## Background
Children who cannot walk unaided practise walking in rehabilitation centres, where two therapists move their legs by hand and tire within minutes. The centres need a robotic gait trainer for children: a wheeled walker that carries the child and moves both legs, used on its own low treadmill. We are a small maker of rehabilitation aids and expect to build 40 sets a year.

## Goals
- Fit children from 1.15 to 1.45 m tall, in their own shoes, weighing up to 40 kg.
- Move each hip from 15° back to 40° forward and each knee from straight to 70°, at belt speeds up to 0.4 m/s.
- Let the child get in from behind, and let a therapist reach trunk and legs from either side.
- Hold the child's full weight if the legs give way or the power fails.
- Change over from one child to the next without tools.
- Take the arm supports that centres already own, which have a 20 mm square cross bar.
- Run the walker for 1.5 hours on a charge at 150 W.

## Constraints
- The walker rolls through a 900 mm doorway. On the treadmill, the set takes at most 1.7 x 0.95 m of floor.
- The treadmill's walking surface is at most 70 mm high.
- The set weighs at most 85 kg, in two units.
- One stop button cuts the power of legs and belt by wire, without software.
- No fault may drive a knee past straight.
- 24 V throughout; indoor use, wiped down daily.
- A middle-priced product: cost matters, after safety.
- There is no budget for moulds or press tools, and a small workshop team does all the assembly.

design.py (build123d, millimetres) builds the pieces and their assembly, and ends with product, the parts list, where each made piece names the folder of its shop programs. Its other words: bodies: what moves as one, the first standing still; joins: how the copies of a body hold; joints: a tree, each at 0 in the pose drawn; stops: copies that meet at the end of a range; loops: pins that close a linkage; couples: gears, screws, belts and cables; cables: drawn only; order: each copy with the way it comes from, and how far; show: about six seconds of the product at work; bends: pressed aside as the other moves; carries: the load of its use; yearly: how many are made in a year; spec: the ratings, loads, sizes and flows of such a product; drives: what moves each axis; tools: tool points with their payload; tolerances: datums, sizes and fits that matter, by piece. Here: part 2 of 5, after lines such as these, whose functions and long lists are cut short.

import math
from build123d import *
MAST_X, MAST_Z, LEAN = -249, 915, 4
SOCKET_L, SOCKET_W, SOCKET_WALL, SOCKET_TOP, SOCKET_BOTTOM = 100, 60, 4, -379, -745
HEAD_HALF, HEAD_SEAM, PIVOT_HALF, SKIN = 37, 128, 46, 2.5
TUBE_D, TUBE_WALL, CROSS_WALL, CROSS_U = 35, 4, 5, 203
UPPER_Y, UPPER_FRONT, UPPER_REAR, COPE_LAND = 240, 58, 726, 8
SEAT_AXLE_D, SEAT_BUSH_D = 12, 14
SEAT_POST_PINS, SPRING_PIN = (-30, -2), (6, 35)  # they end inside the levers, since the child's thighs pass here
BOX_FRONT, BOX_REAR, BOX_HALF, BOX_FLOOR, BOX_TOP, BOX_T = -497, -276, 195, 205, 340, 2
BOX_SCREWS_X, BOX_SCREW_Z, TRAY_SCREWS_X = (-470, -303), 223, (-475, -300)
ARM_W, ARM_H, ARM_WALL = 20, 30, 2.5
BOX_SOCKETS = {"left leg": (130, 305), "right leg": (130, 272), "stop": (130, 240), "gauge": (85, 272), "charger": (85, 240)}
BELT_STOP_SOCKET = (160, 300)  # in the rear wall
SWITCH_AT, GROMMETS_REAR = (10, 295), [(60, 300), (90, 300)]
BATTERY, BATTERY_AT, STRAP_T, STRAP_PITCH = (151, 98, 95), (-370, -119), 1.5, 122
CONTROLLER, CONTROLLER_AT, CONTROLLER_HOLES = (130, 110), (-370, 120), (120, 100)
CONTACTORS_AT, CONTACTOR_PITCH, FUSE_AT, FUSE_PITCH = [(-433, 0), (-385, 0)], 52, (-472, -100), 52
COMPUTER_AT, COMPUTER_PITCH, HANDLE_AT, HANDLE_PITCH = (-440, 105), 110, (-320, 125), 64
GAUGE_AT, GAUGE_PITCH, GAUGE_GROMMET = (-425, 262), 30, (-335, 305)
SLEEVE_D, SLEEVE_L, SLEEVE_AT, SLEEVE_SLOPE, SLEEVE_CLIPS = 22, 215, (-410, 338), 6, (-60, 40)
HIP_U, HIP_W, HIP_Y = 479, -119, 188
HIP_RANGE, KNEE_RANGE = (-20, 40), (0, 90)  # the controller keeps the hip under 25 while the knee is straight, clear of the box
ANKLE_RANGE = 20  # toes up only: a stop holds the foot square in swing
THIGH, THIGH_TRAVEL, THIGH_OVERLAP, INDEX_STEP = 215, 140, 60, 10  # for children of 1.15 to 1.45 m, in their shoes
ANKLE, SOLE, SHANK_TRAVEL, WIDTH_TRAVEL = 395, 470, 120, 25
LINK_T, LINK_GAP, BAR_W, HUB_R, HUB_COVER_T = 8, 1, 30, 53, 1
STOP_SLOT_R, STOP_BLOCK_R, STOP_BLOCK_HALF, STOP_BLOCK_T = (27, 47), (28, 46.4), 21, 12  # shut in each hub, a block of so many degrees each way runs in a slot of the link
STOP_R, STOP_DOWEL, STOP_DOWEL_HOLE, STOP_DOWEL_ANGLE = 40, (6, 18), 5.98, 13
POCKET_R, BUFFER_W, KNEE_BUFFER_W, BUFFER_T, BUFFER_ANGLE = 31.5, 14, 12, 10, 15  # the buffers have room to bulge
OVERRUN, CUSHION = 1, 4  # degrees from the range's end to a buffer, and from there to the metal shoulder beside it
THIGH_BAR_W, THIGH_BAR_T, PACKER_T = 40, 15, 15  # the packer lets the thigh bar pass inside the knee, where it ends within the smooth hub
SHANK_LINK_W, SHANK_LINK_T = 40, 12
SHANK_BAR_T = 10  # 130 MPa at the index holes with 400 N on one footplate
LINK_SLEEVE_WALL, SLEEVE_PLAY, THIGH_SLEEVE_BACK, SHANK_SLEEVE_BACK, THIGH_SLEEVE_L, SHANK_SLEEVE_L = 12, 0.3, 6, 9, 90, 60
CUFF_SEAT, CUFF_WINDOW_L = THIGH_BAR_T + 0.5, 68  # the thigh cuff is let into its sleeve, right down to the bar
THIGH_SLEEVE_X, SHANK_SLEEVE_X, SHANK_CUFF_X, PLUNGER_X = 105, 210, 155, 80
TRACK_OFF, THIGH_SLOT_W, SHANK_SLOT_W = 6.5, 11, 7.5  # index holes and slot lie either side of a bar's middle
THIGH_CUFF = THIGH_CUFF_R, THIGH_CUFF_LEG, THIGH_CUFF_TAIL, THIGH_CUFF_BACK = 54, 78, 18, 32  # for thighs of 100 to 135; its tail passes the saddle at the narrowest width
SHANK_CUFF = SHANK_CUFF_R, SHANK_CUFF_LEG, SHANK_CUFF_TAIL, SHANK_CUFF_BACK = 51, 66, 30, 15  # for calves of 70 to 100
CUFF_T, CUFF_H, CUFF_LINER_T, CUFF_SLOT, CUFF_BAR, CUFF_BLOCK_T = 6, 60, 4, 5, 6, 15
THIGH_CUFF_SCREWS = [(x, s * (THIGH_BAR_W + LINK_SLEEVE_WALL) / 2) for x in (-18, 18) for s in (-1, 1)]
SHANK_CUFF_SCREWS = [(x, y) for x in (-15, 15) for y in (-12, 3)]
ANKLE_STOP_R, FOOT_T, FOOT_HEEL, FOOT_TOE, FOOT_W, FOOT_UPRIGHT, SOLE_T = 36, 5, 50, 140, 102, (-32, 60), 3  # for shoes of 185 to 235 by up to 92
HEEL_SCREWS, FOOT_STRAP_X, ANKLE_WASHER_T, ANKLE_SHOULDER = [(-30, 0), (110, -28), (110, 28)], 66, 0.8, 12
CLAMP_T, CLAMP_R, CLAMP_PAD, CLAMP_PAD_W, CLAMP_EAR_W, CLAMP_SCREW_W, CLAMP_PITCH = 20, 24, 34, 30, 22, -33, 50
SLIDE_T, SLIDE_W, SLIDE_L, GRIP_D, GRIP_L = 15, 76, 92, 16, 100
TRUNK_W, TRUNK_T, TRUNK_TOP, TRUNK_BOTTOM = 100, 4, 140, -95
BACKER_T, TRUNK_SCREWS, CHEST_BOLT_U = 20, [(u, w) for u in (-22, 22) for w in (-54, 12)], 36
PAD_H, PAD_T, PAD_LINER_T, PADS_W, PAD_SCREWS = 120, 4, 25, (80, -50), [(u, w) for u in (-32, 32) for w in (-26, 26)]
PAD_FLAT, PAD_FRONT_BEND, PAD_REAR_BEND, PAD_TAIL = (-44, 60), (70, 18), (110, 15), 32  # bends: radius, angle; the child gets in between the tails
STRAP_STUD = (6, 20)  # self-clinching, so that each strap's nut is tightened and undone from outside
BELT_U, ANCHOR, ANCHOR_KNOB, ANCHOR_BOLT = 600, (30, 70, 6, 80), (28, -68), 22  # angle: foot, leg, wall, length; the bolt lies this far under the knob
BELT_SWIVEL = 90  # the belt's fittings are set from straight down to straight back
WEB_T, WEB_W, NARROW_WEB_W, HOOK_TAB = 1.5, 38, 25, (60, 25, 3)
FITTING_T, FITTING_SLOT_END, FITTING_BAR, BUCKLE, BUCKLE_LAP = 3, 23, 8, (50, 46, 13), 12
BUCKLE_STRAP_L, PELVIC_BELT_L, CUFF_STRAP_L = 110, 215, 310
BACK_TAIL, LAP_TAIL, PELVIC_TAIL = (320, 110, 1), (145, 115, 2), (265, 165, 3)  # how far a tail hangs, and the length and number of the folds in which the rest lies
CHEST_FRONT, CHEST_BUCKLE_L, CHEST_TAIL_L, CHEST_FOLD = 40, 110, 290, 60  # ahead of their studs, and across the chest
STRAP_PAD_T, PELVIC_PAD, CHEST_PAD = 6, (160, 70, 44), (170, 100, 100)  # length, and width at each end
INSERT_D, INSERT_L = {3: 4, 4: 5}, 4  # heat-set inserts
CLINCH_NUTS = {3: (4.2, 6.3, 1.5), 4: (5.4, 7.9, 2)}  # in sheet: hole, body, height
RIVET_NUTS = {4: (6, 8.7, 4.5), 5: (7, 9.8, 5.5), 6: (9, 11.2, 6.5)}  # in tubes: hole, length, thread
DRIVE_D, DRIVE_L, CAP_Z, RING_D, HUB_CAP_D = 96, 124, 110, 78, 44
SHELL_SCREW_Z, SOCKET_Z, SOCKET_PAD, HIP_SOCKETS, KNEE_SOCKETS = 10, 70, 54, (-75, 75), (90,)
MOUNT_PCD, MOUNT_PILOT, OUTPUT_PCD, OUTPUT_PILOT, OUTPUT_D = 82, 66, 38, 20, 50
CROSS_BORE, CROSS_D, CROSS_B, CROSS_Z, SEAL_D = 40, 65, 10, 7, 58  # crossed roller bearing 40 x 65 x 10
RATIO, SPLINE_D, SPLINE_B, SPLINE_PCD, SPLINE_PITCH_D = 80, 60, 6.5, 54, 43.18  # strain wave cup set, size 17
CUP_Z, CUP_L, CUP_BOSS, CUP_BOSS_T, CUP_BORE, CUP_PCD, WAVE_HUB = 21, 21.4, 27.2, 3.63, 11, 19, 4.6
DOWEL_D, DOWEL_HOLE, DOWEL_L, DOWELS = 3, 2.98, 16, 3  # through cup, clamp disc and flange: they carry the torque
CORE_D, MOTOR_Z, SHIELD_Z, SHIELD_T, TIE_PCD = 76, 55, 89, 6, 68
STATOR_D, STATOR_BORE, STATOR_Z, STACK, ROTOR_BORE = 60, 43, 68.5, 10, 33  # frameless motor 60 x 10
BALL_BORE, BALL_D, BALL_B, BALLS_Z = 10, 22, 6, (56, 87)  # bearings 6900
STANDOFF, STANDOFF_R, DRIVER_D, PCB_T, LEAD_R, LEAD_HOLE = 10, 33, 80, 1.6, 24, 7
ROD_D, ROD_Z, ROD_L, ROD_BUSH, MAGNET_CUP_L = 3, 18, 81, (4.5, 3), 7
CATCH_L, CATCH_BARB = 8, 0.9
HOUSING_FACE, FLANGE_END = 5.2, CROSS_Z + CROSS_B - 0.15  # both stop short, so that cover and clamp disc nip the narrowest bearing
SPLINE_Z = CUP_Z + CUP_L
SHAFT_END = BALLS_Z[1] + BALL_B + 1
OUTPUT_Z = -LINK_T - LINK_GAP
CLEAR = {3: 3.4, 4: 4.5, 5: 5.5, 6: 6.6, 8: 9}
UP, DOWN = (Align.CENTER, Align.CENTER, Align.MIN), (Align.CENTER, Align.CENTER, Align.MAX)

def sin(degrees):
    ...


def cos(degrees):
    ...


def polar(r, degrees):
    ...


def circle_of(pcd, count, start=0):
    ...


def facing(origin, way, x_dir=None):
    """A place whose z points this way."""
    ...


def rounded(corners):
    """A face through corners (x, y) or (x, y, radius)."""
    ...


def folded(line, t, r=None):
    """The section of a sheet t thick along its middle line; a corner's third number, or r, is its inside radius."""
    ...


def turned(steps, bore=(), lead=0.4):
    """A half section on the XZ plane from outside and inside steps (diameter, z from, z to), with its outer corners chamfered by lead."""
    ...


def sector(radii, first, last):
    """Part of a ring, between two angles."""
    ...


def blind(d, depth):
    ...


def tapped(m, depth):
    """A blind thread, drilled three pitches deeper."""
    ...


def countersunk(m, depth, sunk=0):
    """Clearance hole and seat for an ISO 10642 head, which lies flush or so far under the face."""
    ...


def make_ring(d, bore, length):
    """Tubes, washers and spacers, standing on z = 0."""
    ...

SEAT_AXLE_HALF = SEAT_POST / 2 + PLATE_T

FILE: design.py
def make_seat_axle():
    with BuildPart() as axle:
        Cylinder(SEAT_AXLE_D / 2, 2 * SEAT_AXLE_HALF)
        with Locations([facing((0, 0, s * SEAT_AXLE_HALF), (0, 0, s)) for s in (-1, 1)]):
            tapped(6, 13)
    return axle.part


# ================================================================ equipment box
SLEEVE = Pos(SLEEVE_AT[0], -BOX_HALF - SLEEVE_D / 2 - 2, SLEEVE_AT[1]) * Rot(0, -SLEEVE_SLOPE, 0)  # x along the cable sleeve
CLIP_DROP = 22
CLIP_SCREWS = [(SLEEVE * Pos(x, 0, -CLIP_DROP)).position for x in SLEEVE_CLIPS]
TRAY_Z = BOX_FLOOR + BOX_T
ARM_Y = SOCKET_W / 2 + ARM_W / 2


def pair(at, pitch):
    """Two places either side of at, along y."""
    return [(at[0], at[1] + s * pitch / 2) for s in (-1, 1)]


TRAY_NUTS = pair(BATTERY_AT, STRAP_PITCH) + [p for at in CONTACTORS_AT for p in pair(at, CONTACTOR_PITCH)] + pair(FUSE_AT, FUSE_PITCH)
CONTROLLER_POSTS = [(CONTROLLER_AT[0] + a * CONTROLLER_HOLES[0] / 2, CONTROLLER_AT[1] + b * CONTROLLER_HOLES[1] / 2) for a in (-1, 1) for b in (-1, 1)]


def make_tray():
    front, rear, floor, top = BOX_FRONT + BOX_T / 2, BOX_REAR - BOX_T / 2, BOX_FLOOR + BOX_T / 2, BOX_TOP - BOX_T - 0.5
    lip, relief = BOX_HALF - 1.5 * BOX_T, 7
    with BuildPart() as tray:
        extrude(Plane.XZ * folded([(front, top), (front, floor), (rear, floor), (rear, top)], BOX_T), BOX_HALF - 2 * BOX_T - 0.5, both=True)
        with Locations([((front + rear) / 2, s * (BOX_HALF - BOX_T), BOX_FLOOR) for s in (-1, 1)]):  # reliefs at the corners
            Box(BOX_REAR - BOX_FRONT, 2 * relief, 2 * relief, mode=Mode.SUBTRACT)
        extrude(Plane.YZ.offset(BOX_FRONT + relief) * folded([(-lip, BOX_SCREW_Z + 9), (-lip, floor), (lip, floor), (lip, BOX_SCREW_Z + 9)], BOX_T), BOX_REAR - BOX_FRONT - 2 * relief)
        with Locations((BOX_REAR, 0, BOX_FLOOR)):  # the column's socket
            Box(156, SOCKET_W + 3, 300, mode=Mode.SUBTRACT)
        with Locations([(x, s * ARM_Y) for x in TRAY_SCREWS_X for s in (-1, 1)]):
            Hole(CLEAR[5] / 2)
        with Locations(TRAY_NUTS):
            Hole(CLINCH_NUTS[4][0] / 2)
        with Locations(CONTROLLER_POSTS):
            Hole(CLINCH_NUTS[3][0] / 2)
        with Locations([facing((x, 0, BOX_SCREW_Z), (0, 1, 0)) for x in BOX_SCREWS_X]):
            Hole(CLINCH_NUTS[4][0] / 2)
        with BuildSketch(Plane.YZ.offset(BOX_FRONT)):
            with Locations(list(BOX_SOCKETS.values())):
                Circle(12.2 / 2)
            with Locations(SWITCH_AT):
                Circle(22.3 / 2)
            with Locations((-105, 270)):  # vents
                with GridLocations(12, 0, 9, 1):
                    SlotOverall(70, 4, rotation=90)
        extrude(amount=BOX_T, mode=Mode.SUBTRACT)
        with Locations([facing((BOX_REAR, *at), (1, 0, 0)) for at in GROMMETS_REAR]):
            blind(10, BOX_T)
        with Locations(facing((BOX_REAR, *BELT_STOP_SOCKET), (1, 0, 0))):
            blind(12.2, BOX_T)
    return tray.part


def make_box_cover():
    y, top = BOX_HALF - BOX_T / 2, BOX_TOP - BOX_T / 2
    near = lambda x, z: facing((x, -BOX_HALF, z), (0, -1, 0))
    with BuildPart() as cover:
        extrude(Plane.YZ.offset(BOX_FRONT) * folded([(-y, BOX_FLOOR + 8), (-y, top), (y, top), (y, BOX_FLOOR + 8)], BOX_T), BOX_REAR - BOX_FRONT)
        with BuildSketch(Plane.XY.offset(BOX_TOP)):
            with Locations((BOX_REAR, 0)):
                RectangleRounded(136, SOCKET_W + 3, 4)
            with Locations(pair(COMPUTER_AT, COMPUTER_PITCH)):
                Circle(CLINCH_NUTS[4][0] / 2)
            with Locations(COMPUTER_AT):  # the computer's lead
                Circle(8)
            with Locations([(HANDLE_AT[0] + s * HANDLE_PITCH / 2, HANDLE_AT[1]) for s in (-1, 1)]):
                Circle(CLEAR[4] / 2)
        extrude(amount=-BOX_T, mode=Mode.SUBTRACT)
        with Locations([facing((x, 0, BOX_SCREW_Z), (0, 1, 0)) for x in BOX_SCREWS_X]):
            Hole(CLEAR[4] / 2)
        with Locations([near(GAUGE_AT[0] + s * GAUGE_PITCH / 2, GAUGE_AT[1]) for s in (-1, 1)]):
            blind(CLEAR[4], BOX_T)
        with Locations([near(p.X, p.Z) for p in CLIP_SCREWS]):
            blind(CLINCH_NUTS[4][0], BOX_T)
        with Locations(near(*GAUGE_GROMMET)):
            blind(10, BOX_T)
    return cover.part


def make_battery_strap():
    x, y = ((size + 0.8 + STRAP_T) / 2 for size in BATTERY[:2])
    foot, top, end = STRAP_T / 2, BATTERY[2] + 2 + STRAP_T / 2, STRAP_PITCH / 2 + 6
    with BuildPart() as strap:
        extrude(Plane.YZ * folded([(-end, foot), (-y, foot), (-y, top), (y, top), (y, foot), (end, foot)], STRAP_T), 20, both=True)
        extrude(Plane.XZ * folded([(-x, top - 24), (-x, top), (x, top), (x, top - 24)], STRAP_T), 15, both=True)
        with Locations(pair((0, 0), STRAP_PITCH)):
            Hole(CLEAR[4] / 2)
    return strap.part


def make_battery_pad():  # foam, squeezed by the strap
    with BuildPart() as pad:
        with BuildSketch():
            RectangleRounded(40, BATTERY[1] - 10, 2)
        extrude(amount=3)
    return pad.part


def make_controller_board():
    with BuildPart() as board:
        with BuildSketch():
            RectangleRounded(*CONTROLLER, 3)
        extrude(amount=PCB_T)
        with GridLocations(*CONTROLLER_HOLES, 2, 2):
            Hole(3.2 / 2)
    return board.part


def make_cable_sleeve():
    return make_ring(SLEEVE_D, SLEEVE_D - 3, SLEEVE_L)


# ================================================================ joint drive
DRIVER_POSTS = circle_of(2 * STANDOFF_R, 4, 45)
DRIVER_SUPPLY, DRIVER_PHASES, TAIL_PITCH = (30, 6), (0, -25), 6  # where the heavy leads are soldered in
CUP_DOWELS, DOWEL_Z = circle_of(CUP_PCD, DOWELS, 30), CUP_Z + CUP_BOSS_T - 0.1 - DOWEL_L


def make_bearing_cover():
    with BuildPart() as cover:
        revolve(turned([(MOUNT_PILOT, -2, 0), (90, 0, 5), (CROSS_D - 0.04, 5, CROSS_Z)], [(SEAL_D, -2, 4.5), (55, 4.5, CROSS_Z)]), Axis.Z)
        with Locations(circle_of(MOUNT_PCD, 6, 30)):
            Hole(CLEAR[4] / 2)
        with Locations([facing((*p, 0), (0, 0, -1)) for p in circle_of(MOUNT_PCD, 6)]):
            countersunk(4, 5)
    return cover.part


SHELL_SCREWS = [facing((*polar(DRIVE_D / 2, a), SHELL_SCREW_Z), (*polar(1, a), 0)) for a in (45, 165, 285)]


def make_gear_housing():
    face, flange_d, seat = HOUSING_FACE, DRIVE_D - 2 * SKIN - 0.4, CROSS_Z + CROSS_B
    with BuildPart() as housing:
        revolve(turned([(flange_d, face, 15), (CORE_D, 15, MOTOR_Z)],
                       [(CROSS_D, face, seat), (57, seat, CUP_Z + 0.5), (45.5, CUP_Z + 0.5, SPLINE_Z), (SPLINE_D + 0.02, SPLINE_Z, MOTOR_Z)]), Axis.Z)
        with Locations(circle_of(MOUNT_PCD, 12)):
            Hole(4 / 2)
        with Locations([(*p, SPLINE_Z) for p in circle_of(SPLINE_PCD, 12)]):
            tapped(3, 7)
        with Locations([(*p, MOTOR_Z) for p in circle_of(TIE_PCD, 4)]):
            tapped(4, 12)
        with Locations([p * Pos(0, 0, (flange_d - DRIVE_D) / 2) for p in SHELL_SCREWS]):
            tapped(3, 7)
    return housing.part


def make_output_flange():
    end, top = FLANGE_END, CUP_Z + CUP_BOSS_T + 1.5
    with BuildPart() as flange:
        revolve(turned([(OUTPUT_PILOT - 0.03, OUTPUT_Z - 6, OUTPUT_Z), (OUTPUT_D, OUTPUT_Z, CROSS_Z), (CROSS_BORE, CROSS_Z, end), (CUP_BORE - 0.01, end, top)]), Axis.Z)
        with Locations([facing((*p, OUTPUT_Z), (0, 0, -1)) for p in circle_of(OUTPUT_PCD, 6, 30)]):
            tapped(5, 12)
        with Locations([(*p, end) for p in circle_of(CUP_PCD, 6)]):
            tapped(3, 8)
        with Locations([(*p, end) for p in CUP_DOWELS]):
            blind(DOWEL_HOLE, end - DOWEL_Z + 1)
        with Locations((0, 0, top)):
            blind(ROD_D + 0.05, top - ROD_Z)
    return flange.part


def make_clamp_disc():
    low = CROSS_Z + CROSS_B
    with BuildPart() as disc:
        revolve(turned([(OUTPUT_D, low, CUP_Z - 1), (27, CUP_Z - 1, CUP_Z)], [(CUP_BORE + 0.02, low, CUP_Z)]), Axis.Z)
        with Locations(circle_of(CUP_PCD, 6)):
            Hole(CLEAR[3] / 2)
        with Locations(CUP_DOWELS):
            Hole(DOWEL_D / 2)
    return disc.part


def make_cup_washer():
    with BuildPart() as washer:
        Cylinder(27 / 2, 2, align=UP)
        Hole(CUP_BORE / 2 + 0.2)
        with Locations(circle_of(CUP_PCD, 6)):
            Hole(CLEAR[3] / 2)
    return washer.part


def make_motor_housing():
    low, seat = MOTOR_Z - 2, BALLS_Z[0]
    with BuildPart() as housing:
        revolve(turned([(SPLINE_D - 0.01, low, MOTOR_Z), (CORE_D, MOTOR_Z, SHIELD_Z)],
                       [(20, low, seat), (BALL_D, seat, seat + BALL_B), (STATOR_D - 3.4, seat + BALL_B, STATOR_Z), (STATOR_D + 0.05, STATOR_Z, SHIELD_Z)]), Axis.Z)
        with Locations(circle_of(TIE_PCD, 4)):
            Hole(CLEAR[4] / 2)
    return housing.part


def make_end_shield():
    low, top = BALLS_Z[1], SHIELD_Z + SHIELD_T
    with BuildPart() as shield:
        revolve(turned([(STATOR_D + 0.03, low, SHIELD_Z), (CORE_D, SHIELD_Z, top)], [(BALL_D + 0.01, low, low + BALL_B + 0.5), (18, low + BALL_B + 0.5, top)]), Axis.Z)
        with Locations(circle_of(TIE_PCD, 4)):
            Hole(CLEAR[4] / 2)
        with Locations(DRIVER_POSTS):
            Hole(3 / 2)
        with Locations(circle_of(2 * LEAD_R, 2)):  # phase and sensor leads
            Hole(LEAD_HOLE / 2)
    return shield.part


def make_rotor_shaft():
    start, hub, rotor = SPLINE_Z + 0.6, SPLINE_Z + SPLINE_B + WAVE_HUB, STATOR_Z - 2
    with BuildPart() as shaft:
        revolve(turned([(7.99, start, hub), (BALL_BORE + 0.005, hub, BALLS_Z[0] + BALL_B), (13, BALLS_Z[0] + BALL_B, rotor - 1.5), (36, rotor - 1.5, rotor),
                        (ROTOR_BORE - 0.03, rotor, rotor + STACK + 4), (13, rotor + STACK + 4, BALLS_Z[1]), (BALL_BORE + 0.005, BALLS_Z[1], SHAFT_END)], lead=0.3), Axis.Z)
        with Locations((0, 0, SHAFT_END)):
            Hole(4 / 2)
            blind(*ROD_BUSH)
    return shaft.part


def make_encoder_rod():
    with BuildPart() as rod:
        Cylinder(ROD_D / 2, ROD_L, align=UP)
    return rod.part


def make_magnet_cup():
    with BuildPart() as cup:
        revolve(turned([(9, 0, MAGNET_CUP_L)], lead=0.3), Axis.Z)
        Hole(ROD_D / 2 + 0.025)
        with Locations((0, 0, MAGNET_CUP_L)):
            blind(6.05, 2.5)
    return cup.part


def make_driver_board():
    with BuildPart() as board:
        Cylinder(DRIVER_D / 2, PCB_T, align=UP)
        with Locations(DRIVER_POSTS):
            Hole(3.2 / 2)
        with Locations([p for s in (-1, 1) for p in pair((s * DRIVER_SUPPLY[0], DRIVER_SUPPLY[1]), TAIL_PITCH)] + [(DRIVER_PHASES[0] + k * TAIL_PITCH, DRIVER_PHASES[1]) for k in (-1, 0, 1)]):
            Hole(2.15 / 2)
    return board.part


def socket_places(angles):
    return [facing((*polar(SOCKET_PAD, a), SOCKET_Z), (*polar(1, a), 0)) for a in angles]


def make_drive_shell(sockets):
    inside = DRIVE_D - 2 * SKIN
    with BuildPart() as shell:
        with Locations((0, 0, 0.5)):
            Cylinder(DRIVE_D / 2, CAP_Z - 0.5, align=UP)
        chamfer(shell.edges().sort_by(Axis.Z)[0], 1)
        with Locations(socket_places(sockets)):
            Cone(14, 11, 10, align=DOWN)
        Hole(inside / 2)
        with Locations(socket_places(sockets)):
            blind(12.3, 12)
            with Locations((0, 0, -BOX_T)):
                blind(17, 12)
        with Locations(SHELL_SCREWS):
            blind(CLEAR[3], 4)
        with Locations((0, 0, CAP_Z - CATCH_L + 0.3)):  # groove for the end cap's catches
            Cylinder(inside / 2 + CATCH_BARB, 4, align=DOWN, mode=Mode.SUBTRACT)
    return shell.part


def make_end_cap():
    r, lip, barb = DRIVE_D / 2, DRIVE_D / 2 - SKIN - 0.2, CAP_Z - CATCH_L
    with BuildPart() as cap:
        revolve(Plane.XZ * rounded([(RING_D / 2 + 0.15, DRIVE_L), (r + 0.5, DRIVE_L, 3), (r + 0.5, CAP_Z), (lip, CAP_Z), (lip, barb), (lip + CATCH_BARB, barb), (lip - 0.1, barb - 3),
                                    (lip - 1.2, barb - 3), (lip - 1.2, DRIVE_L - 3), (RING_D / 2 + 0.15, DRIVE_L - 3)]), Axis.Z)
        with Locations((0, 0, CAP_Z)):  # leaves six springy catches
            with PolarLocations(lip, 6):
                Box(12, 36, CATCH_L + 4, align=DOWN, mode=Mode.SUBTRACT)
    return cap.part


def make_light_ring():
    with BuildPart() as ring:
        revolve(turned([(RING_D + 6, -5, -3), (RING_D, -3, 0)], [(HUB_CAP_D, -5, 0)]), Axis.Z)
    return ring.part


def make_hub_cap():
    with BuildPart() as cap:
        revolve(Plane.XZ * rounded([(0, -6.5), (HUB_CAP_D / 2 + 2, -6.5), (HUB_CAP_D / 2 + 2, -5), (HUB_CAP_D / 2 - 0.2, -5), (HUB_CAP_D / 2 - 0.2, 0.5, 1), (0, 0.5)]), Axis.Z)
        with Locations(facing((0, 0, -6.5), (0, 0, -1))):
            blind(HUB_CAP_D - 5, 4.5)
    return cap.part


# ================================================================ legs
HIP_SWING = (LEAN - HIP_RANGE[1] - OVERRUN, LEAN - HIP_RANGE[0] + OVERRUN)  # of a link on its plate from buffer to buffer, degrees toward +y
KNEE_SWING = (KNEE_RANGE[0] + CUSHION, KNEE_RANGE[1] + OVERRUN)  # the knee meets its buffer before it is straight, and metal when it is
STOP_DOWELS = [polar(STOP_R, 180 + s * STOP_DOWEL_ANGLE) for s in (-1, 1)]


def drive_holes():
    """Pilot and screws of a drive and of its stop block, countersunk on both faces so that one plate serves left and right."""
    Hole(MOUNT_PILOT / 2 + 0.15)
    with Locations([facing((*p, s * LINK_T / 2), (0, 0, s)) for p in (*circle_of(MOUNT_PCD, 6, 30), (-STOP_R, 0)) for s in (-1, 1)]):
        countersunk(4, LINK_T)
    with Locations(STOP_DOWELS):
        Hole(STOP_DOWEL_HOLE / 2)


def buffer_faces(swing):
    """Where the faces of the two buffers lie in a link that swings so far, and which way each is pressed."""
    return (180 - swing[1] - STOP_BLOCK_HALF, -1), (180 - swing[0] + STOP_BLOCK_HALF, 1)


def link_hub(swing):
    """Sketch of a link's round hub, with the slot in which the stop block runs and a pocket for a buffer at each end."""
    ends = lambda beyond: [angle + back * beyond for angle, back in buffer_faces(swing)]
    with BuildSketch() as hub:
        Circle(HUB_R)
        add(sector((STOP_SLOT_R[0], STOP_R), *ends(CUSHION)), mode=Mode.SUBTRACT)
        add(sector((POCKET_R, STOP_SLOT_R[1]), *ends(BUFFER_ANGLE)), mode=Mode.SUBTRACT)
    return hub.sketch


def output_holes(t):
    Hole(OUTPUT_PILOT / 2)
    with Locations([facing((*p, s * t / 2), (0, 0, s)) for p in circle_of(OUTPUT_PCD, 6, 30) for s in (-1, 1)]):
        countersunk(5, t)


def make_stop_block():
    """On two dowels and a screw, it bears the 200 N m at which the reducer would jump its teeth."""
    with BuildPart() as block:
        extrude(sector(STOP_BLOCK_R, 180 - STOP_BLOCK_HALF, 180 + STOP_BLOCK_HALF), STOP_BLOCK_T)
        with Locations(STOP_DOWELS):
            Hole(STOP_DOWEL[0] / 2)
        with Locations((-STOP_R, 0)):
            Hole(4 / 2)
    return block.part


def make_stop_buffer(width=BUFFER_W):
    """Polyurethane rubber of 95 Shore A: 8 MPa and 2 degrees at stall, and 3.5 J taken up before metal meets metal."""
    middle = (POCKET_R + STOP_SLOT_R[1]) / 2
    with BuildPart() as buffer:
        extrude(sector((middle - width / 2, middle + width / 2), -BUFFER_ANGLE / 2, BUFFER_ANGLE / 2), BUFFER_T / 2, both=True)
    return buffer.part


def make_knee_buffer():
    """Polyurethane rubber of 70 Shore A, for the knee's straight end: about 11 N m presses it the whole 4 degrees."""
    return make_stop_buffer(KNEE_BUFFER_W)


def make_hub_cover():  # keeps fingers out of the stop's slot, and lets the buffers be seen
    return make_ring(2 * HUB_R - 2, OUTPUT_D + 2, HUB_COVER_T)


def sleeve_screws(x, length, bar_w):
    return [(x + a * (length / 2 - 8), b * (bar_w + LINK_SLEEVE_WALL) / 2) for a in (-1, 1) for b in (-1, 1)]


SLIDE_X = HIP_W - CLAMP_PAD - SLIDE_T / 2  # middle of the width slide, from the hip
SLIDE_SCREWS, BACKER_SCREWS = [(SLIDE_X, y) for y in (-CLAMP_PITCH / 2, 0, CLAMP_PITCH / 2)], [(HIP_W - w, u) for u, w in TRUNK_SCREWS]


def make_hip_plate():
    top = SLIDE_X - SLIDE_T / 2
    with BuildPart() as plate:
        with BuildSketch():
            Circle(DRIVE_D / 2)
            add(rounded([(0, -SLIDE_W / 2), (0, SLIDE_W / 2), (top, SLIDE_W / 2, 2), (top, -SLIDE_W / 2, 2)]))
        extrude(amount=LINK_T / 2, both=True)
        drive_holes()
        with Locations(SLIDE_SCREWS):
            Hole(CLEAR[6] / 2)
        with Locations(BACKER_SCREWS):
            Hole(5 / 2)
    return plate.part


def make_hip_backer():
    """Clamped between hip plate and trunk plate, it makes one stiff beam of the three."""
    top, end, half = SLIDE_X - SLIDE_T / 2, -DRIVE_D / 2, SLIDE_W / 2
    with BuildPart() as backer:
        with BuildSketch():
            add(rounded([(end, -half, 2), (end, half, 2), (top, half, 2), (top, -half, 2)]))
            Circle(HUB_R + 3, mode=Mode.SUBTRACT)
            with Locations(((top + end) / 2, 0)):
                SlotOverall(76, 22, mode=Mode.SUBTRACT)
        extrude(amount=BACKER_T)
        with Locations([facing((*p, 0), (0, 0, -1)) for p in SLIDE_SCREWS]):
            countersunk(6, BACKER_T)
        with Locations(BACKER_SCREWS):
            Hole(CLEAR[5] / 2)
        with Locations([(HIP_W - PADS_W[1] - w, u) for u, w in PAD_SCREWS if w > 0]):  # room for the tips of a pad's screws
            Hole(CLEAR[5] / 2)
    return backer.part


def index_holes(first, travel):
    with Locations([(first + step, TRACK_OFF) for step in range(0, travel + 1, INDEX_STEP)]):
        Hole(6.1 / 2)


def make_thigh_bar():
    end, half = THIGH_SLEEVE_X - THIGH_SLEEVE_L / 2 + THIGH_OVERLAP + THIGH_TRAVEL, THIGH_BAR_W / 2
    with BuildPart() as bar:
        with BuildSketch() as outline:
            add(link_hub(HIP_SWING))
            add(rounded([(0, -half), (end, -half, 6), (end, half, 6), (0, half)]))
            fillet([v for v in outline.vertices() if STOP_R < v.X < HUB_R and v.Y], 10)
            with Locations((THIGH_SLEEVE_X + THIGH_TRAVEL / 2, -TRACK_OFF)):
                SlotOverall(THIGH_TRAVEL + 5, THIGH_SLOT_W, mode=Mode.SUBTRACT)
        extrude(amount=THIGH_BAR_T / 2, both=True)
        output_holes(THIGH_BAR_T)
        index_holes(PLUNGER_X, THIGH_TRAVEL)
    return bar.part


def make_knee_packer():
    with BuildPart() as packer:
        with BuildSketch():
            with Locations((THIGH_SLEEVE_X, 0)):
                RectangleRounded(THIGH_SLEEVE_L, THIGH_BAR_W + 2 * LINK_SLEEVE_WALL, 4)
        extrude(amount=PACKER_T / 2, both=True)
        with Locations(sleeve_screws(THIGH_SLEEVE_X, THIGH_SLEEVE_L, THIGH_BAR_W)):
            Hole(CLEAR[5] / 2)
        with Locations((THIGH_SLEEVE_X, -TRACK_OFF)):  # the screw that ends the bar's travel
            Hole(5 / 2)
        with Locations((PLUNGER_X, TRACK_OFF)):  # the plunger's M12 x 1.5
            Hole(12 / 2)
    return packer.part


def make_knee_plate():
    x = THIGH_SLEEVE_X - THIGH
    top, half = x - THIGH_SLEEVE_L / 2, THIGH_BAR_W / 2 + LINK_SLEEVE_WALL
    with BuildPart() as plate:
        with BuildSketch():
            Circle(DRIVE_D / 2)
            add(rounded([(0, -half), (0, half), (top, half, 4), (top, -half, 4)]))
        extrude(amount=LINK_T / 2, both=True)
        drive_holes()
        with Locations(*sleeve_screws(x, THIGH_SLEEVE_L, THIGH_BAR_W), (x, -TRACK_OFF)):
            Hole(CLEAR[5] / 2)
        with Locations((PLUNGER_X - THIGH, TRACK_OFF)):
            Hole(12.2 / 2)
    return plate.part


def make_shank_link():
    end, half = SHANK_SLEEVE_X + SHANK_SLEEVE_L / 2, BAR_W / 2 + LINK_SLEEVE_WALL
    edge = [(0, SHANK_LINK_W / 2, 0), (end - 85, SHANK_LINK_W / 2, 20), (end - 65, half, 10), (end, half, 4)]
    with BuildPart() as link:
        with BuildSketch() as outline:
            add(link_hub(KNEE_SWING))
            add(rounded(edge + [(x, -y, r) for x, y, r in edge[::-1]]))
            fillet([v for v in outline.vertices() if STOP_R < v.X < HUB_R and v.Y], 20)
        extrude(amount=SHANK_LINK_T / 2, both=True)
        output_holes(SHANK_LINK_T)
        with Locations(*sleeve_screws(SHANK_SLEEVE_X, SHANK_SLEEVE_L, BAR_W), (SHANK_SLEEVE_X, -TRACK_OFF)):
            Hole(CLEAR[5] / 2)
        with Locations([(SHANK_CUFF_X + x, y) for x, y in SHANK_CUFF_SCREWS]):
            Hole(5 / 2)
    return link.part


def make_shank_bar():
    top, end = SHANK_SLEEVE_X - SHANK_SLEEVE_L / 2, ANKLE + ANKLE_STOP_R + 12
    swing = ANKLE_RANGE / 2 - math.degrees(0.15 / ANKLE_STOP_R)
    with BuildPart() as bar:
        with BuildSketch():
            add(rounded([(top, -BAR_W / 2, 3), (end, -BAR_W / 2, 8), (end, BAR_W / 2, 8), (top, BAR_W / 2, 3)]))
            with Locations((SHANK_SLEEVE_X + SHANK_TRAVEL / 2, -TRACK_OFF)):
                SlotOverall(SHANK_TRAVEL + 5, SHANK_SLOT_W, mode=Mode.SUBTRACT)
            SlotArc(Edge.make_three_point_arc(*[Vector(ANKLE, 0) + Vector(*polar(ANKLE_STOP_R, k * swing)) for k in (-1, 0, 1)]), 8.3, mode=Mode.SUBTRACT)
        extrude(amount=SHANK_BAR_T / 2, both=True)
        index_holes(SHANK_SLEEVE_X, SHANK_TRAVEL)
        with Locations((ANKLE, 0)):
            Hole(10 / 2)
    return bar.part


THIGH_SLEEVE_H, SHANK_SLEEVE_H = THIGH_BAR_T + SLEEVE_PLAY + THIGH_SLEEVE_BACK, SHANK_BAR_T + SLEEVE_PLAY + SHANK_SLEEVE_BACK


def link_sleeve(length, height, bar_w, bar_t):
    """Seats on z = 0 and holds a bar in its channel."""
    with BuildPart() as sleeve:
        with BuildSketch():
            RectangleRounded(length, bar_w + 2 * LINK_SLEEVE_WALL, 4)
        extrude(amount=height)
        Box(length, bar_w + 0.4, bar_t + SLEEVE_PLAY, align=UP, mode=Mode.SUBTRACT)
        with Locations(*sleeve_screws(0, length, bar_w), (0, -TRACK_OFF)):
            Hole(5 / 2)
    return sleeve.part


def make_thigh_sleeve():
    """A bridge at each end holds the bar, and the cuff seats on the walls between them."""
    with BuildPart() as sleeve:
        add(link_sleeve(THIGH_SLEEVE_L, THIGH_SLEEVE_H, THIGH_BAR_W, THIGH_BAR_T))
        with BuildSketch():
            RectangleRounded(CUFF_WINDOW_L, THIGH_BAR_W + 0.4, 3.3)
        extrude(amount=THIGH_SLEEVE_H, mode=Mode.SUBTRACT)
        with Locations((0, 0, CUFF_SEAT)):
            Box(CUFF_H + 0.6, THIGH_SLEEVE_L, CUFF_T, align=UP, mode=Mode.SUBTRACT)
        with Locations(THIGH_CUFF_SCREWS):
            Hole(5 / 2)
    return sleeve.part


def make_shank_sleeve():
    with BuildPart() as sleeve:
        add(link_sleeve(SHANK_SLEEVE_L, SHANK_SLEEVE_H, BAR_W, SHANK_BAR_T))
        with Locations((0, TRACK_OFF)):  # the plunger's M12 x 1.5
            Hole(12 / 2)
    return sleeve.part


def make_cuff_block():
    with BuildPart() as block:
        extrude(rounded([(-25, -SHANK_LINK_W / 2, 4), (25, -SHANK_LINK_W / 2, 4), (25, SHANK_CUFF_BACK, 4), (-25, SHANK_CUFF_BACK, 4)]), CUFF_BLOCK_T / 2, both=True)
        with Locations(SHANK_CUFF_SCREWS):
            Hole(CLEAR[5] / 2)
    return block.part


def cuff_section(r, t, leg, tail):
    """A quarter ring behind the limb, with a straight leg along the link and a straight tail."""
    middle = r + t / 2
    return folded([(-leg, middle), (middle, middle), (middle, -tail)], t, r)


CUFF_STRAP_X, CUFF_SLOT_IN = 10 - SHANK_CUFF_LEG, CUFF_BAR + CUFF_SLOT / 2


def cuff_band(r, leg, tail, back, screws, strap_w):
    """About the limb (z), open toward -x, with the link at +y. The strap runs from the leg round the limb, through the tail's slot and back on itself."""
    with BuildPart() as band:
        extrude(cuff_section(r, CUFF_T, leg, tail), CUFF_H / 2, both=True)
        fillet([e for e in band.edges().filter_by(GeomType.LINE) if abs(e.length - CUFF_T) < 0.01], 6)
        with Locations([facing((y - back, r, x), (0, -1, 0)) for x, y in screws]):
            countersunk(5, CUFF_T)
        with BuildSketch(Plane.YZ.offset(r)):
            with Locations((CUFF_SLOT_IN - tail, 0)):
                SlotCenterToCenter(strap_w, CUFF_SLOT, rotation=90)
        extrude(amount=CUFF_T, mode=Mode.SUBTRACT)
    return band.part


def make_thigh_cuff():
    with BuildPart() as cuff:
        add(cuff_band(*THIGH_CUFF, THIGH_CUFF_SCREWS, WEB_W))
        with BuildSketch(Plane.XZ.offset(-THIGH_CUFF_R)):
            with Locations((CUFF_SLOT_IN - THIGH_CUFF_LEG, 0)):
                SlotCenterToCenter(WEB_W, CUFF_SLOT, rotation=90)
        extrude(amount=-CUFF_T, mode=Mode.SUBTRACT)
    return cuff.part


def make_shank_cuff():
    with BuildPart() as cuff:
        add(cuff_band(*SHANK_CUFF, SHANK_CUFF_SCREWS, NARROW_WEB_W))
        with Locations(facing((CUFF_STRAP_X, SHANK_CUFF_R, 0), (0, -1, 0))):
            blind(4, CUFF_T)
    return cuff.part


def make_cuff_liner(cuff):
    r, leg, tail, _ = cuff
    with BuildPart() as liner:
        extrude(cuff_section(r - CUFF_LINER_T, CUFF_LINER_T, leg - 14, tail - 14), CUFF_H / 2, both=True)
    return liner.part


def webbing(line, width, screwed=False):
    """A strap along its middle line on the XZ plane; a screwed one has its hole at the origin."""
    with BuildPart() as strap:
        extrude(Plane.XZ * folded(line, WEB_T), width / 2, both=True)
        if screwed:
            Cylinder(CLEAR[4] / 2, WEB_T, align=UP, mode=Mode.SUBTRACT)
    return strap.part


# The straps of cuffs and feet are loop-faced webbing, and close by a hook tab at their ends.
PLY, HOOKED = WEB_T / 2, WEB_T + HOOK_TAB[2]  # from a face to the middle of the webbing on it, and between two layers that are hooked together
THIGH_STRAP_X, THIGH_STRAP_Y, THIGH_STRAP_END, CUFF_STRAP_END = -THIGH_CUFF_LEG - PLY, CUFF_BAR + PLY - THIGH_CUFF_TAIL, 57, 20


def make_thigh_strap():
    outer, front, back = THIGH_CUFF_R + CUFF_T + 3 * PLY, THIGH_STRAP_X, THIGH_STRAP_Y - HOOKED
    return webbing([(front + WEB_T + 0.3, 5), (front + CUFF_SLOT_IN + 1.5, outer), (front, outer), (front, THIGH_STRAP_Y, 6), (outer, THIGH_STRAP_Y),
                    (outer, -THIGH_CUFF_TAIL - 2.5), (10, back, 20), (front - HOOKED, back, 6 + HOOKED), (front - HOOKED, THIGH_STRAP_END)], WEB_W)


def make_cuff_strap():
    fold = (CUFF_STRAP_L + CUFF_STRAP_END) / 2
    return webbing([(-14, PLY), (fold, PLY), (fold, PLY + HOOKED), (CUFF_STRAP_END, PLY + HOOKED)], NARROW_WEB_W, screwed=True)


# the foot: x forward from the ankle, y to the left from the foot's middle, z up from under the plate
FOOT_SIDE = 70  # the upright's face at the shank bar
FOOT_ANKLE_Z = SOLE - ANKLE - SOLE_T
ANKLE_STOP = polar(ANKLE_STOP_R, ANKLE_RANGE / 2)  # the second shoulder screw, below and behind the first


def foot_outline(inset=0):
    half = FOOT_W / 2 - inset
    return rounded([(inset - FOOT_HEEL, -half, 16), (FOOT_TOE - inset, -half, 35), (FOOT_TOE - inset, half, 35), (inset - FOOT_HEEL, half, 16)])


def make_footplate():
    y, top = FOOT_SIDE - FOOT_T / 2, FOOT_ANKLE_Z + 14
    with BuildPart() as plate:
        extrude(foot_outline(), FOOT_T)
        extrude(Plane.YZ.offset(FOOT_UPRIGHT[0]) * folded([(0, FOOT_T / 2), (y, FOOT_T / 2), (y, top)], FOOT_T, 7), FOOT_UPRIGHT[1] - FOOT_UPRIGHT[0])
        fillet(plate.edges().filter_by(Axis.Y).group_by(Axis.Z)[-1], 25)
        with Locations([facing((-behind, 0, FOOT_ANKLE_Z - below), (0, 1, 0)) for below, behind in ((0, 0), ANKLE_STOP)]):
            Hole(6.2 / 2)
        with Locations([facing((*p, 0), (0, 0, -1)) for p in HEEL_SCREWS]):
            countersunk(3, FOOT_T)
    return plate.part


def make_footplate_right():
    return mirror(make_footplate(), Plane.XZ)


def make_sole():
    with BuildPart() as sole:
        extrude(foot_outline(), SOLE_T / 2, both=True)
    return sole.part


HEEL_HALF, HEEL_FLOOR, HEEL_WALL, FOOT_STRAP_RISE = FOOT_W / 2 - 1, 5, 4, 58
FOOT_STRAP_ENDS = [facing((FOOT_STRAP_X, s * HEEL_HALF, z), (0, s, 0), (0, 0, 1)) for s, z in ((-1, 15), (1, 15 + HOOKED))]


def make_heel_cup():
    def plan(inset, front):
        back, half = 1 + inset - FOOT_HEEL, HEEL_HALF - inset
        return rounded([(back, -half, 40 - inset), (front, -half), (front, half), (back, half, 40 - inset)])
    with BuildPart() as cup:
        extrude(plan(0, FOOT_STRAP_X + 16), 30)
        fillet(cup.edges().filter_by(Axis.Y).group_by(Axis.Z)[-1].sort_by(Axis.X)[-1], 10)
        extrude(plan(HEEL_WALL, FOOT_TOE), 30, mode=Mode.SUBTRACT)
        extrude(foot_outline(1), HEEL_FLOOR)
        with Locations(HEEL_SCREWS):
            Hole(INSERT_D[3] / 2)
        with Locations(FOOT_STRAP_ENDS):
            blind(INSERT_D[4], HEEL_WALL)
    return cup.part


def make_foot_strap():
    """One of the two halves that lap over the instep."""
    return webbing([(-12, PLY), (FOOT_STRAP_RISE, PLY, 16), (FOOT_STRAP_RISE, 16 - 2 * HEEL_HALF)], NARROW_WEB_W, screwed=True)


# ================================================================ what the rails carry
CLAMP_BORE, CLAMP_SLIT = TUBE_D + 0.3, 2  # slides over the rail's paint


def clamp_outline():
    with BuildSketch() as outline:
        Circle(CLAMP_R)
        Rectangle(CLAMP_PAD_W, CLAMP_PAD, align=(Align.CENTER, Align.MIN))
        Rectangle(CLAMP_EAR_W, 8 - CLAMP_SCREW_W, align=(Align.CENTER, Align.MAX))
        fillet([v for v in outline.vertices() if math.hypot(v.X, v.Y) < CLAMP_R + 0.1 and abs(v.Y) > 1], 6.5)
        fillet([v for v in outline.vertices() if math.hypot(v.X, v.Y) > CLAMP_PAD], 2)
    return outline.sketch

def make_rail_clamp():
    """The rail runs along z; the pad faces +y."""
    with BuildPart() as clamp:
        extrude(clamp_outline(), CLAMP_T / 2, both=True)
        Hole(CLAMP_BORE / 2)
        Box(CLAMP_SLIT, 60, CLAMP_T, align=(Align.CENTER, Align.MAX, Align.CENTER), mode=Mode.SUBTRACT)
        with Locations(facing((0, CLAMP_PAD, 0), (0, 1, 0))):
            blind(6, CLAMP_PAD)
        with Locations(facing((-CLAMP_EAR_W / 2, CLAMP_SCREW_W, 0), (-1, 0, 0))):  # the screw passes freely through the ear under its head, and draws the far one
            blind(6, CLAMP_EAR_W)
            blind(CLEAR[6], CLAMP_EAR_W / 2)
    return clamp.part


SLIDE_SLOT_Y = UPPER_Y - HIP_Y


def make_width_slide():
    """From the hip plate outward along +y, underside on z = 0."""
    with BuildPart() as slide:
        with BuildSketch():
            add(rounded([(-SLIDE_W / 2, 0, 1), (SLIDE_W / 2, 0, 1), (SLIDE_W / 2, SLIDE_L, 8), (-SLIDE_W / 2, SLIDE_L, 8)]))
            with Locations([(s * CLAMP_PITCH / 2, SLIDE_SLOT_Y) for s in (-1, 1)]):
                SlotOverall(2 * WIDTH_TRAVEL + 6, 6.4, rotation=90, mode=Mode.SUBTRACT)
        extrude(amount=SLIDE_T)
        with Locations([facing((x, 0, SLIDE_T / 2), (0, -1, 0)) for x in (-CLAMP_PITCH / 2, 0, CLAMP_PITCH / 2)]):
            tapped(6, 14)
        with Locations((0, SLIDE_SLOT_Y)):
            Hole(CLEAR[6] / 2)
    return slide.part


def make_grip_post():
    with BuildPart() as post:
        revolve(turned([(GRIP_D, 0, GRIP_L)], lead=1), Axis.Z)
        with Locations(facing((0, 0, 0), (0, 0, -1))):
            tapped(6, 13)
    return post.part


def make_trunk_plate():
    with BuildPart() as plate:
        extrude(rounded([(-TRUNK_W / 2, TRUNK_BOTTOM, 6), (TRUNK_W / 2, TRUNK_BOTTOM, 6), (TRUNK_W / 2, TRUNK_TOP, 6), (-TRUNK_W / 2, TRUNK_TOP, 6)]), TRUNK_T)
        with Locations([(u, w, TRUNK_T) for u, w in TRUNK_SCREWS]):
            countersunk(5, TRUNK_T)
        with Locations([(u, w + middle) for middle in PADS_W for u, w in PAD_SCREWS]):
            Hole(4 / 2)
        with Locations([(s * CHEST_BOLT_U, PADS_W[0]) for s in (-1, 1)]):
            Hole(CLEAR[6] / 2)
    return plate.part


def pad_line(depth, t):
    """Middle line of a layer t thick that lies depth inside the pad's back: x rearward, y toward the child."""
    y, line = depth + t / 2, []
    for way, flat, (r, angle), tail in zip((-1, 1), PAD_FLAT, (PAD_FRONT_BEND, PAD_REAR_BEND), (4, PAD_TAIL)):
        reach = (r - y) * sin(angle / 2) / cos(angle / 2)
        corner = (flat + way * reach, y, r - depth - t)
        line += [corner, (corner[0] + way * (reach + tail) * cos(angle), y + (reach + tail) * sin(angle))][::way]
    return line


PAD_END = pad_line(-1, 2)[-1]
PAD_STRAP = facing((PAD_END[0] - 14 * cos(PAD_REAR_BEND[1]), PAD_END[1] - 14 * sin(PAD_REAR_BEND[1]), 0), (sin(PAD_REAR_BEND[1]), -cos(PAD_REAR_BEND[1]), 0), (0, 0, 1))
PAD_STUDS = [PAD_STRAP, facing((-CHEST_BOLT_U, 0, 0), (0, -1, 0))]


def make_pad_shell():
    with BuildPart() as shell:
        extrude(folded(pad_line(0, PAD_T), PAD_T), PAD_H / 2, both=True)
        fillet([e for e in shell.edges().filter_by(GeomType.LINE) if abs(e.length - PAD_T) < 0.01 and e.center().X > PAD_FLAT[1] and abs(e.center().Z) > 1], 20)
        with Locations([facing((u, PAD_T, w), (0, 1, 0)) for u, w in PAD_SCREWS]):
            countersunk(4, PAD_T)
        with Locations(PAD_STUDS):
            blind(STRAP_STUD[0], PAD_T)
    return shell.part


def make_pad_liner():
    with BuildPart() as liner:
        extrude(folded(pad_line(PAD_T, PAD_LINER_T), PAD_LINER_T), PAD_H / 2, both=True)
        fillet([e for e in liner.edges().filter_by(GeomType.LINE) if abs(e.length - PAD_LINER_T) < 0.01 and e.center().X > PAD_FLAT[1] and abs(e.center().Z) > 1], 20)
    return liner.part


ANCHOR_HEEL = 17  # from the rail's axis to the back of the angle


def make_belt_anchor():
    """Angle along x with its back at the origin: the foot runs to +y, the leg to +z."""
    foot, leg, wall, length = ANCHOR
    with BuildPart() as anchor:
        extrude(Plane.YZ * rounded([(0, 0), (foot, 0), (foot, wall), (wall, wall), (wall, leg), (0, leg)]), length / 2, both=True)
        with Locations([(s * CLAMP_PITCH / 2, ANCHOR_HEEL) for s in (-1, 1)]):
            Hole(CLEAR[6] / 2)
        with Locations([facing((s * ANCHOR_KNOB[0], 0, -ANCHOR_KNOB[1] - CLAMP_PAD), (0, 1, 0)) for s in (-1, 1)]):
            Hole(5 / 2)
        with Locations([facing((s * ANCHOR_KNOB[0], 0, ANCHOR_BOLT - ANCHOR_KNOB[1] - CLAMP_PAD), (0, 1, 0)) for s in (-1, 1)]):
            Hole(CLEAR[6] / 2)
    return anchor.part


FITTING_END, FITTING_HALF = FITTING_SLOT_END + FITTING_BAR, WEB_W / 2 + 7


def strap_plate(corners):
    """Carries a strap along +x from a bolt at the origin."""
    with BuildPart() as fitting:
        extrude(rounded(corners), FITTING_T)
        with BuildSketch():
            with Locations((FITTING_SLOT_END - CUFF_SLOT / 2, 0)):
                SlotCenterToCenter(WEB_W, CUFF_SLOT, rotation=90)
        extrude(amount=FITTING_T, mode=Mode.SUBTRACT)
        Hole(CLEAR[6] / 2)
    return fitting.part


def make_strap_fitting():
    half = [(-10, 10, 8), (12, FITTING_HALF, 10), (FITTING_END, FITTING_HALF, 5)]
    return strap_plate([(x, -y, r) for x, y, r in half] + half[::-1])


def make_belt_fitting():
    """Swivels on its bolt into the belt's line of pull, and is clamped there by a knob in its curved slot."""
    lobe, spare = ANCHOR_BOLT + 8, math.degrees((CLEAR[5] - 5) / 2 / ANCHOR_BOLT)
    with BuildPart() as fitting:
        add(strap_plate([(-lobe, -10, 8), (12, -FITTING_HALF, 10), (FITTING_END, -FITTING_HALF, 5), (FITTING_END, lobe, 5), (-lobe, lobe, lobe)]))
        with BuildSketch():
            SlotArc(Edge.make_three_point_arc(*[polar(ANCHOR_BOLT, 180 - a) for a in (spare, BELT_SWIVEL / 2, BELT_SWIVEL - spare)]), CLEAR[5])
        extrude(amount=FITTING_T, mode=Mode.SUBTRACT)
    return fitting.part


# The straps that hold the trunk go round the bar of a fitting, and are box-stitched back on themselves over one and a half widths.
OVER = FITTING_T + PLY
SEWN_LOOP = [(FITTING_SLOT_END - 3 * PLY, -PLY), (FITTING_SLOT_END - 3 * PLY, OVER)]


def make_body_strap(length, *beyond):
    """In its fitting's coordinates."""
    lap = FITTING_SLOT_END + FITTING_BAR + 4
    return webbing([(lap + 1.5 * WEB_W, OVER - WEB_T - 0.1), (lap, -PLY, 30), *SEWN_LOOP, (length, OVER), *beyond], WEB_W)


def buckle_loop(up):
    """From a strap's end round the buckle's bar and back: (along, up, radius)."""
    return [(0, up * (FITTING_T + WEB_T), WEB_T), (-BUCKLE_LAP - 4, up * (FITTING_T + WEB_T), 30), (-BUCKLE_LAP - 4 - 1.5 * WEB_W, up * (WEB_T + 0.1), 0)]


def make_buckle_strap(length=BUCKLE_STRAP_L, up=1):
    return make_body_strap(length, *[(length + x, OVER + z, r) for x, z, r in buckle_loop(up)])


def make_pelvic_belt():
    return make_buckle_strap(PELVIC_BELT_L, -1)


def make_tail_strap(hang, fold, folds, up=1):
    """What the largest child needs beyond the hanging length lies folded to and fro, clear of the legs."""
    ends = [hang, hang - fold]
    return make_body_strap(hang, *[(x, OVER + up * (k + 1) * HOOKED) for k in range(folds) for x in ends[::(-1) ** k]])


def make_pelvic_tail():
    """With the buckle's half it gives 900 between fittings that stand 461 apart."""
    return make_tail_strap(*PELVIC_TAIL, -1)


def make_chest_strap(front, length, *beyond):
    return webbing([(front - WEB_T - 0.1, -1.5 * WEB_W - 5), (front - WEB_T - 0.1, -PLY, 3), *SEWN_LOOP, (front, OVER, 6), (front, -length), *beyond], WEB_W)


def make_chest_buckle_strap():
    return make_chest_strap(CHEST_FRONT, CHEST_BUCKLE_L, *[(CHEST_FRONT + z, -CHEST_BUCKLE_L - x, r) for x, z, r in buckle_loop(1)])


def make_chest_tail_strap():
    front = CHEST_FRONT + FITTING_T + 2 * WEB_T + 0.5
    return make_chest_strap(front, CHEST_TAIL_L, (front + HOOKED, -CHEST_TAIL_L), (front + HOOKED, CHEST_FOLD - CHEST_TAIL_L))


def make_strap_pad(length, first, last):
    """Cloth-faced foam."""
    with BuildPart() as pad:
        extrude(rounded([(0, -first / 2, 10), (length, -last / 2, 10), (length, last / 2, 10), (0, first / 2, 10)]), STRAP_PAD_T)
    return pad.part


# ================================================================ bought parts
HEADS = {"ISO4762": {3: (5.5, 3), 4: (7, 4), 6: (10, 6)}, "ISO7380": {3: (5.7, 1.65), 4: (7.6, 2.2), 5: (9.5, 2.75), 6: (10.5, 3.3)}}  # diameter, height


def make_screw(size):
    """A standard screw by its name, with the shank toward -z."""
    kind, thread = size.split()
    m, length = (float(v) for v in thread.lstrip("M").split("x"))
    with BuildPart() as screw:
        Cylinder(m / 2, length, align=DOWN)
        chamfer(screw.edges().sort_by(Axis.Z)[0], 0.12 * m)
        top = 0
        if kind == "ISO4762":
            d, top = HEADS[kind][m]
            Cylinder(d / 2, top, align=UP)
            chamfer(screw.edges().sort_by(Axis.Z)[-1], 0.08 * m)
        elif kind in ("ISO7380", "TAPPING"):
            d, top = HEADS[kind][m] if kind == "ISO7380" else (2 * m, 0.74 * m)
            revolve(Plane.XZ * rounded([(0, 0), (d / 2, 0), (d / 2, 0.2 * top), (0.36 * d, top, 0.3 * d), (0, top)]), Axis.Z)
        elif kind == "ISO10642":
            Cone(m / 2, 1.12 * m, 0.62 * m, align=DOWN)
        with BuildSketch(Plane.XY.offset(top)):
            RegularPolygon({"ISO4762": 0.4, "ISO4026": 0.25}.get(kind, 0.32) * m, 6, major_radius=False)
        extrude(amount=-0.4 * m, mode=Mode.SUBTRACT)
    return screw.part


def make_nut(m, across, height):
    with BuildPart() as nut:
        with BuildSketch():
            RegularPolygon(across / 2, 6, major_radius=False)
        extrude(amount=min(height, 0.87 * m))
        Cylinder(0.47 * across, height, align=UP)
        Hole(m / 2)
    return nut.part


def make_insert(d):
    with BuildPart() as insert:
        Cylinder(INSERT_D[d] / 2, INSERT_L, align=DOWN)
        Hole(d / 2)
    return insert.part


def make_clinch_nut(m):
    hole, d, height = CLINCH_NUTS[m]
    with BuildPart() as nut:
        revolve(turned([(hole, -0.9, 0), (d, 0, height)], [(m, -0.9, height)], lead=0.1), Axis.Z)
    return nut.part


def make_rivet_nut(m):
    d, length, thread_l = RIVET_NUTS[m]
    with BuildPart() as nut:  # as set, without the collar that folds up behind the wall
        Cylinder(d / 2, length, align=DOWN)
        Cone(d / 2, d / 2 + 0.6, 0.6, align=DOWN)
        Hole(m / 2)
        blind(m + 0.7, length - thread_l)
    return nut.part


def make_lead_bush():
    with BuildPart() as bush:
        revolve(turned([(LEAD_HOLE, -SHIELD_T, 0), (LEAD_HOLE + 2, 0, 1)], [(5, -SHIELD_T, 1)]), Axis.Z)
    return bush.part


def make_standoff():
    with BuildPart() as standoff:
        with BuildSketch():
            RegularPolygon(5.5 / 2, 6, major_radius=False)
        extrude(amount=STANDOFF)
        Cylinder(3 / 2, 5, align=DOWN)
        with Locations((0, 0, STANDOFF)):
            blind(3, 7)
    return standoff.part


def make_pin(d, length):
    with BuildPart() as pin:
        revolve(turned([(d, 0, length)], lead=0.3), Axis.Z)
    return pin.part


def make_spring_pin():
    """As it sits in its hole; free, it is 0.4 larger."""
    d, half = SPRING_PIN[0], SPRING_PIN[1] / 2
    with BuildPart() as pin:
        revolve(turned([(d, -half, half)], [(0.6 * d, -half, half)]), Axis.Z)
        Box(0.6, d, 2 * half, align=(Align.CENTER, Align.MIN, Align.CENTER), mode=Mode.SUBTRACT)
    return pin.part


def make_stud():
    """Its ribbed head sinks flush into the sheet and is left out"""
    d, length = STRAP_STUD
    with BuildPart() as stud:
        Cylinder(d / 2, length, align=UP)
        chamfer(stud.edges().sort_by(Axis.Z)[-1], 0.1 * d)
    return stud.part


def make_shoulder_screw():
    with BuildPart() as screw:
        revolve(turned([(6, -ANKLE_SHOULDER - 11, -ANKLE_SHOULDER), (7.96, -ANKLE_SHOULDER, 0), (13, 0, 5.5)], lead=0.3), Axis.Z)
        with BuildSketch(Plane.XY.offset(5.5)):
            RegularPolygon(2, 6, major_radius=False)
        extrude(amount=-3, mode=Mode.SUBTRACT)
    return screw.part


def make_flanged_bush(bore, d, length, flange):
    with BuildPart() as bush:
        revolve(turned([(d, 1 - length, 0), (flange, 0, 1)], [(bore + 0.05, 1 - length, 1)], lead=0.3), Axis.Z)
    return bush.part


def make_star_knob(stud):
    with BuildPart() as knob:
        with BuildSketch(Plane.XY.offset(8)) as star:
            Circle(12.5)
            with PolarLocations(14, 7):
                Circle(3.7, mode=Mode.SUBTRACT)
            fillet(star.vertices(), 1.5)
        extrude(amount=8)
        chamfer(knob.faces().sort_by(Axis.Z)[-1].edges(), 1)
        Cylinder(5, 8, align=UP)
        Cylinder(2.5, stud, align=DOWN)
    return knob.part


def make_wing_screw():
    with BuildPart() as screw:
        Cylinder(3, 20, align=DOWN)
        Cone(6, 4.5, 10, align=UP)
        extrude(Plane.XZ * rounded([(-4, 3), (4, 3), (18, 14, 4), (14, 22, 4), (0, 9, 2), (-14, 22, 4), (-18, 14, 4)]), 1.5, both=True)
    return screw.part


def make_clamp_lever():
    with BuildPart() as lever:
        revolve(turned([(6, -25, 0), (11, 0, 6), (15, 6, 24)]), Axis.Z)
        extrude(Plane.XZ * rounded([(0, 13), (48, 28, 3), (48, 35, 3), (0, 23)]), 4.5, both=True)
    return lever.part


def make_plunger_body(thread_l):
    with BuildPart() as body:
        Cylinder(6, thread_l, align=DOWN)
        chamfer(body.edges().sort_by(Axis.Z)[0], 0.9)
        with BuildSketch():
            RegularPolygon(14 / 2, 6, major_radius=False)
        extrude(amount=7)
        Hole(3.03)
    return body.part


def make_plunger_pin(thread_l, travel, knob):
    tip = -thread_l - travel
    with BuildPart() as pin:
        revolve(Plane.XZ * rounded([(0, tip), (2.5, tip), (2.98, tip + 0.5), (2.98, 7), (7.7, 7), (7.7, 15, 4), (knob / 2, 21, 2), (knob / 2, 29, 4), (0, 31)]), Axis.Z)
    return pin.part


def make_hook_tab():
    with BuildPart() as tab:
        Box(*HOOK_TAB, align=UP)
    return tab.part
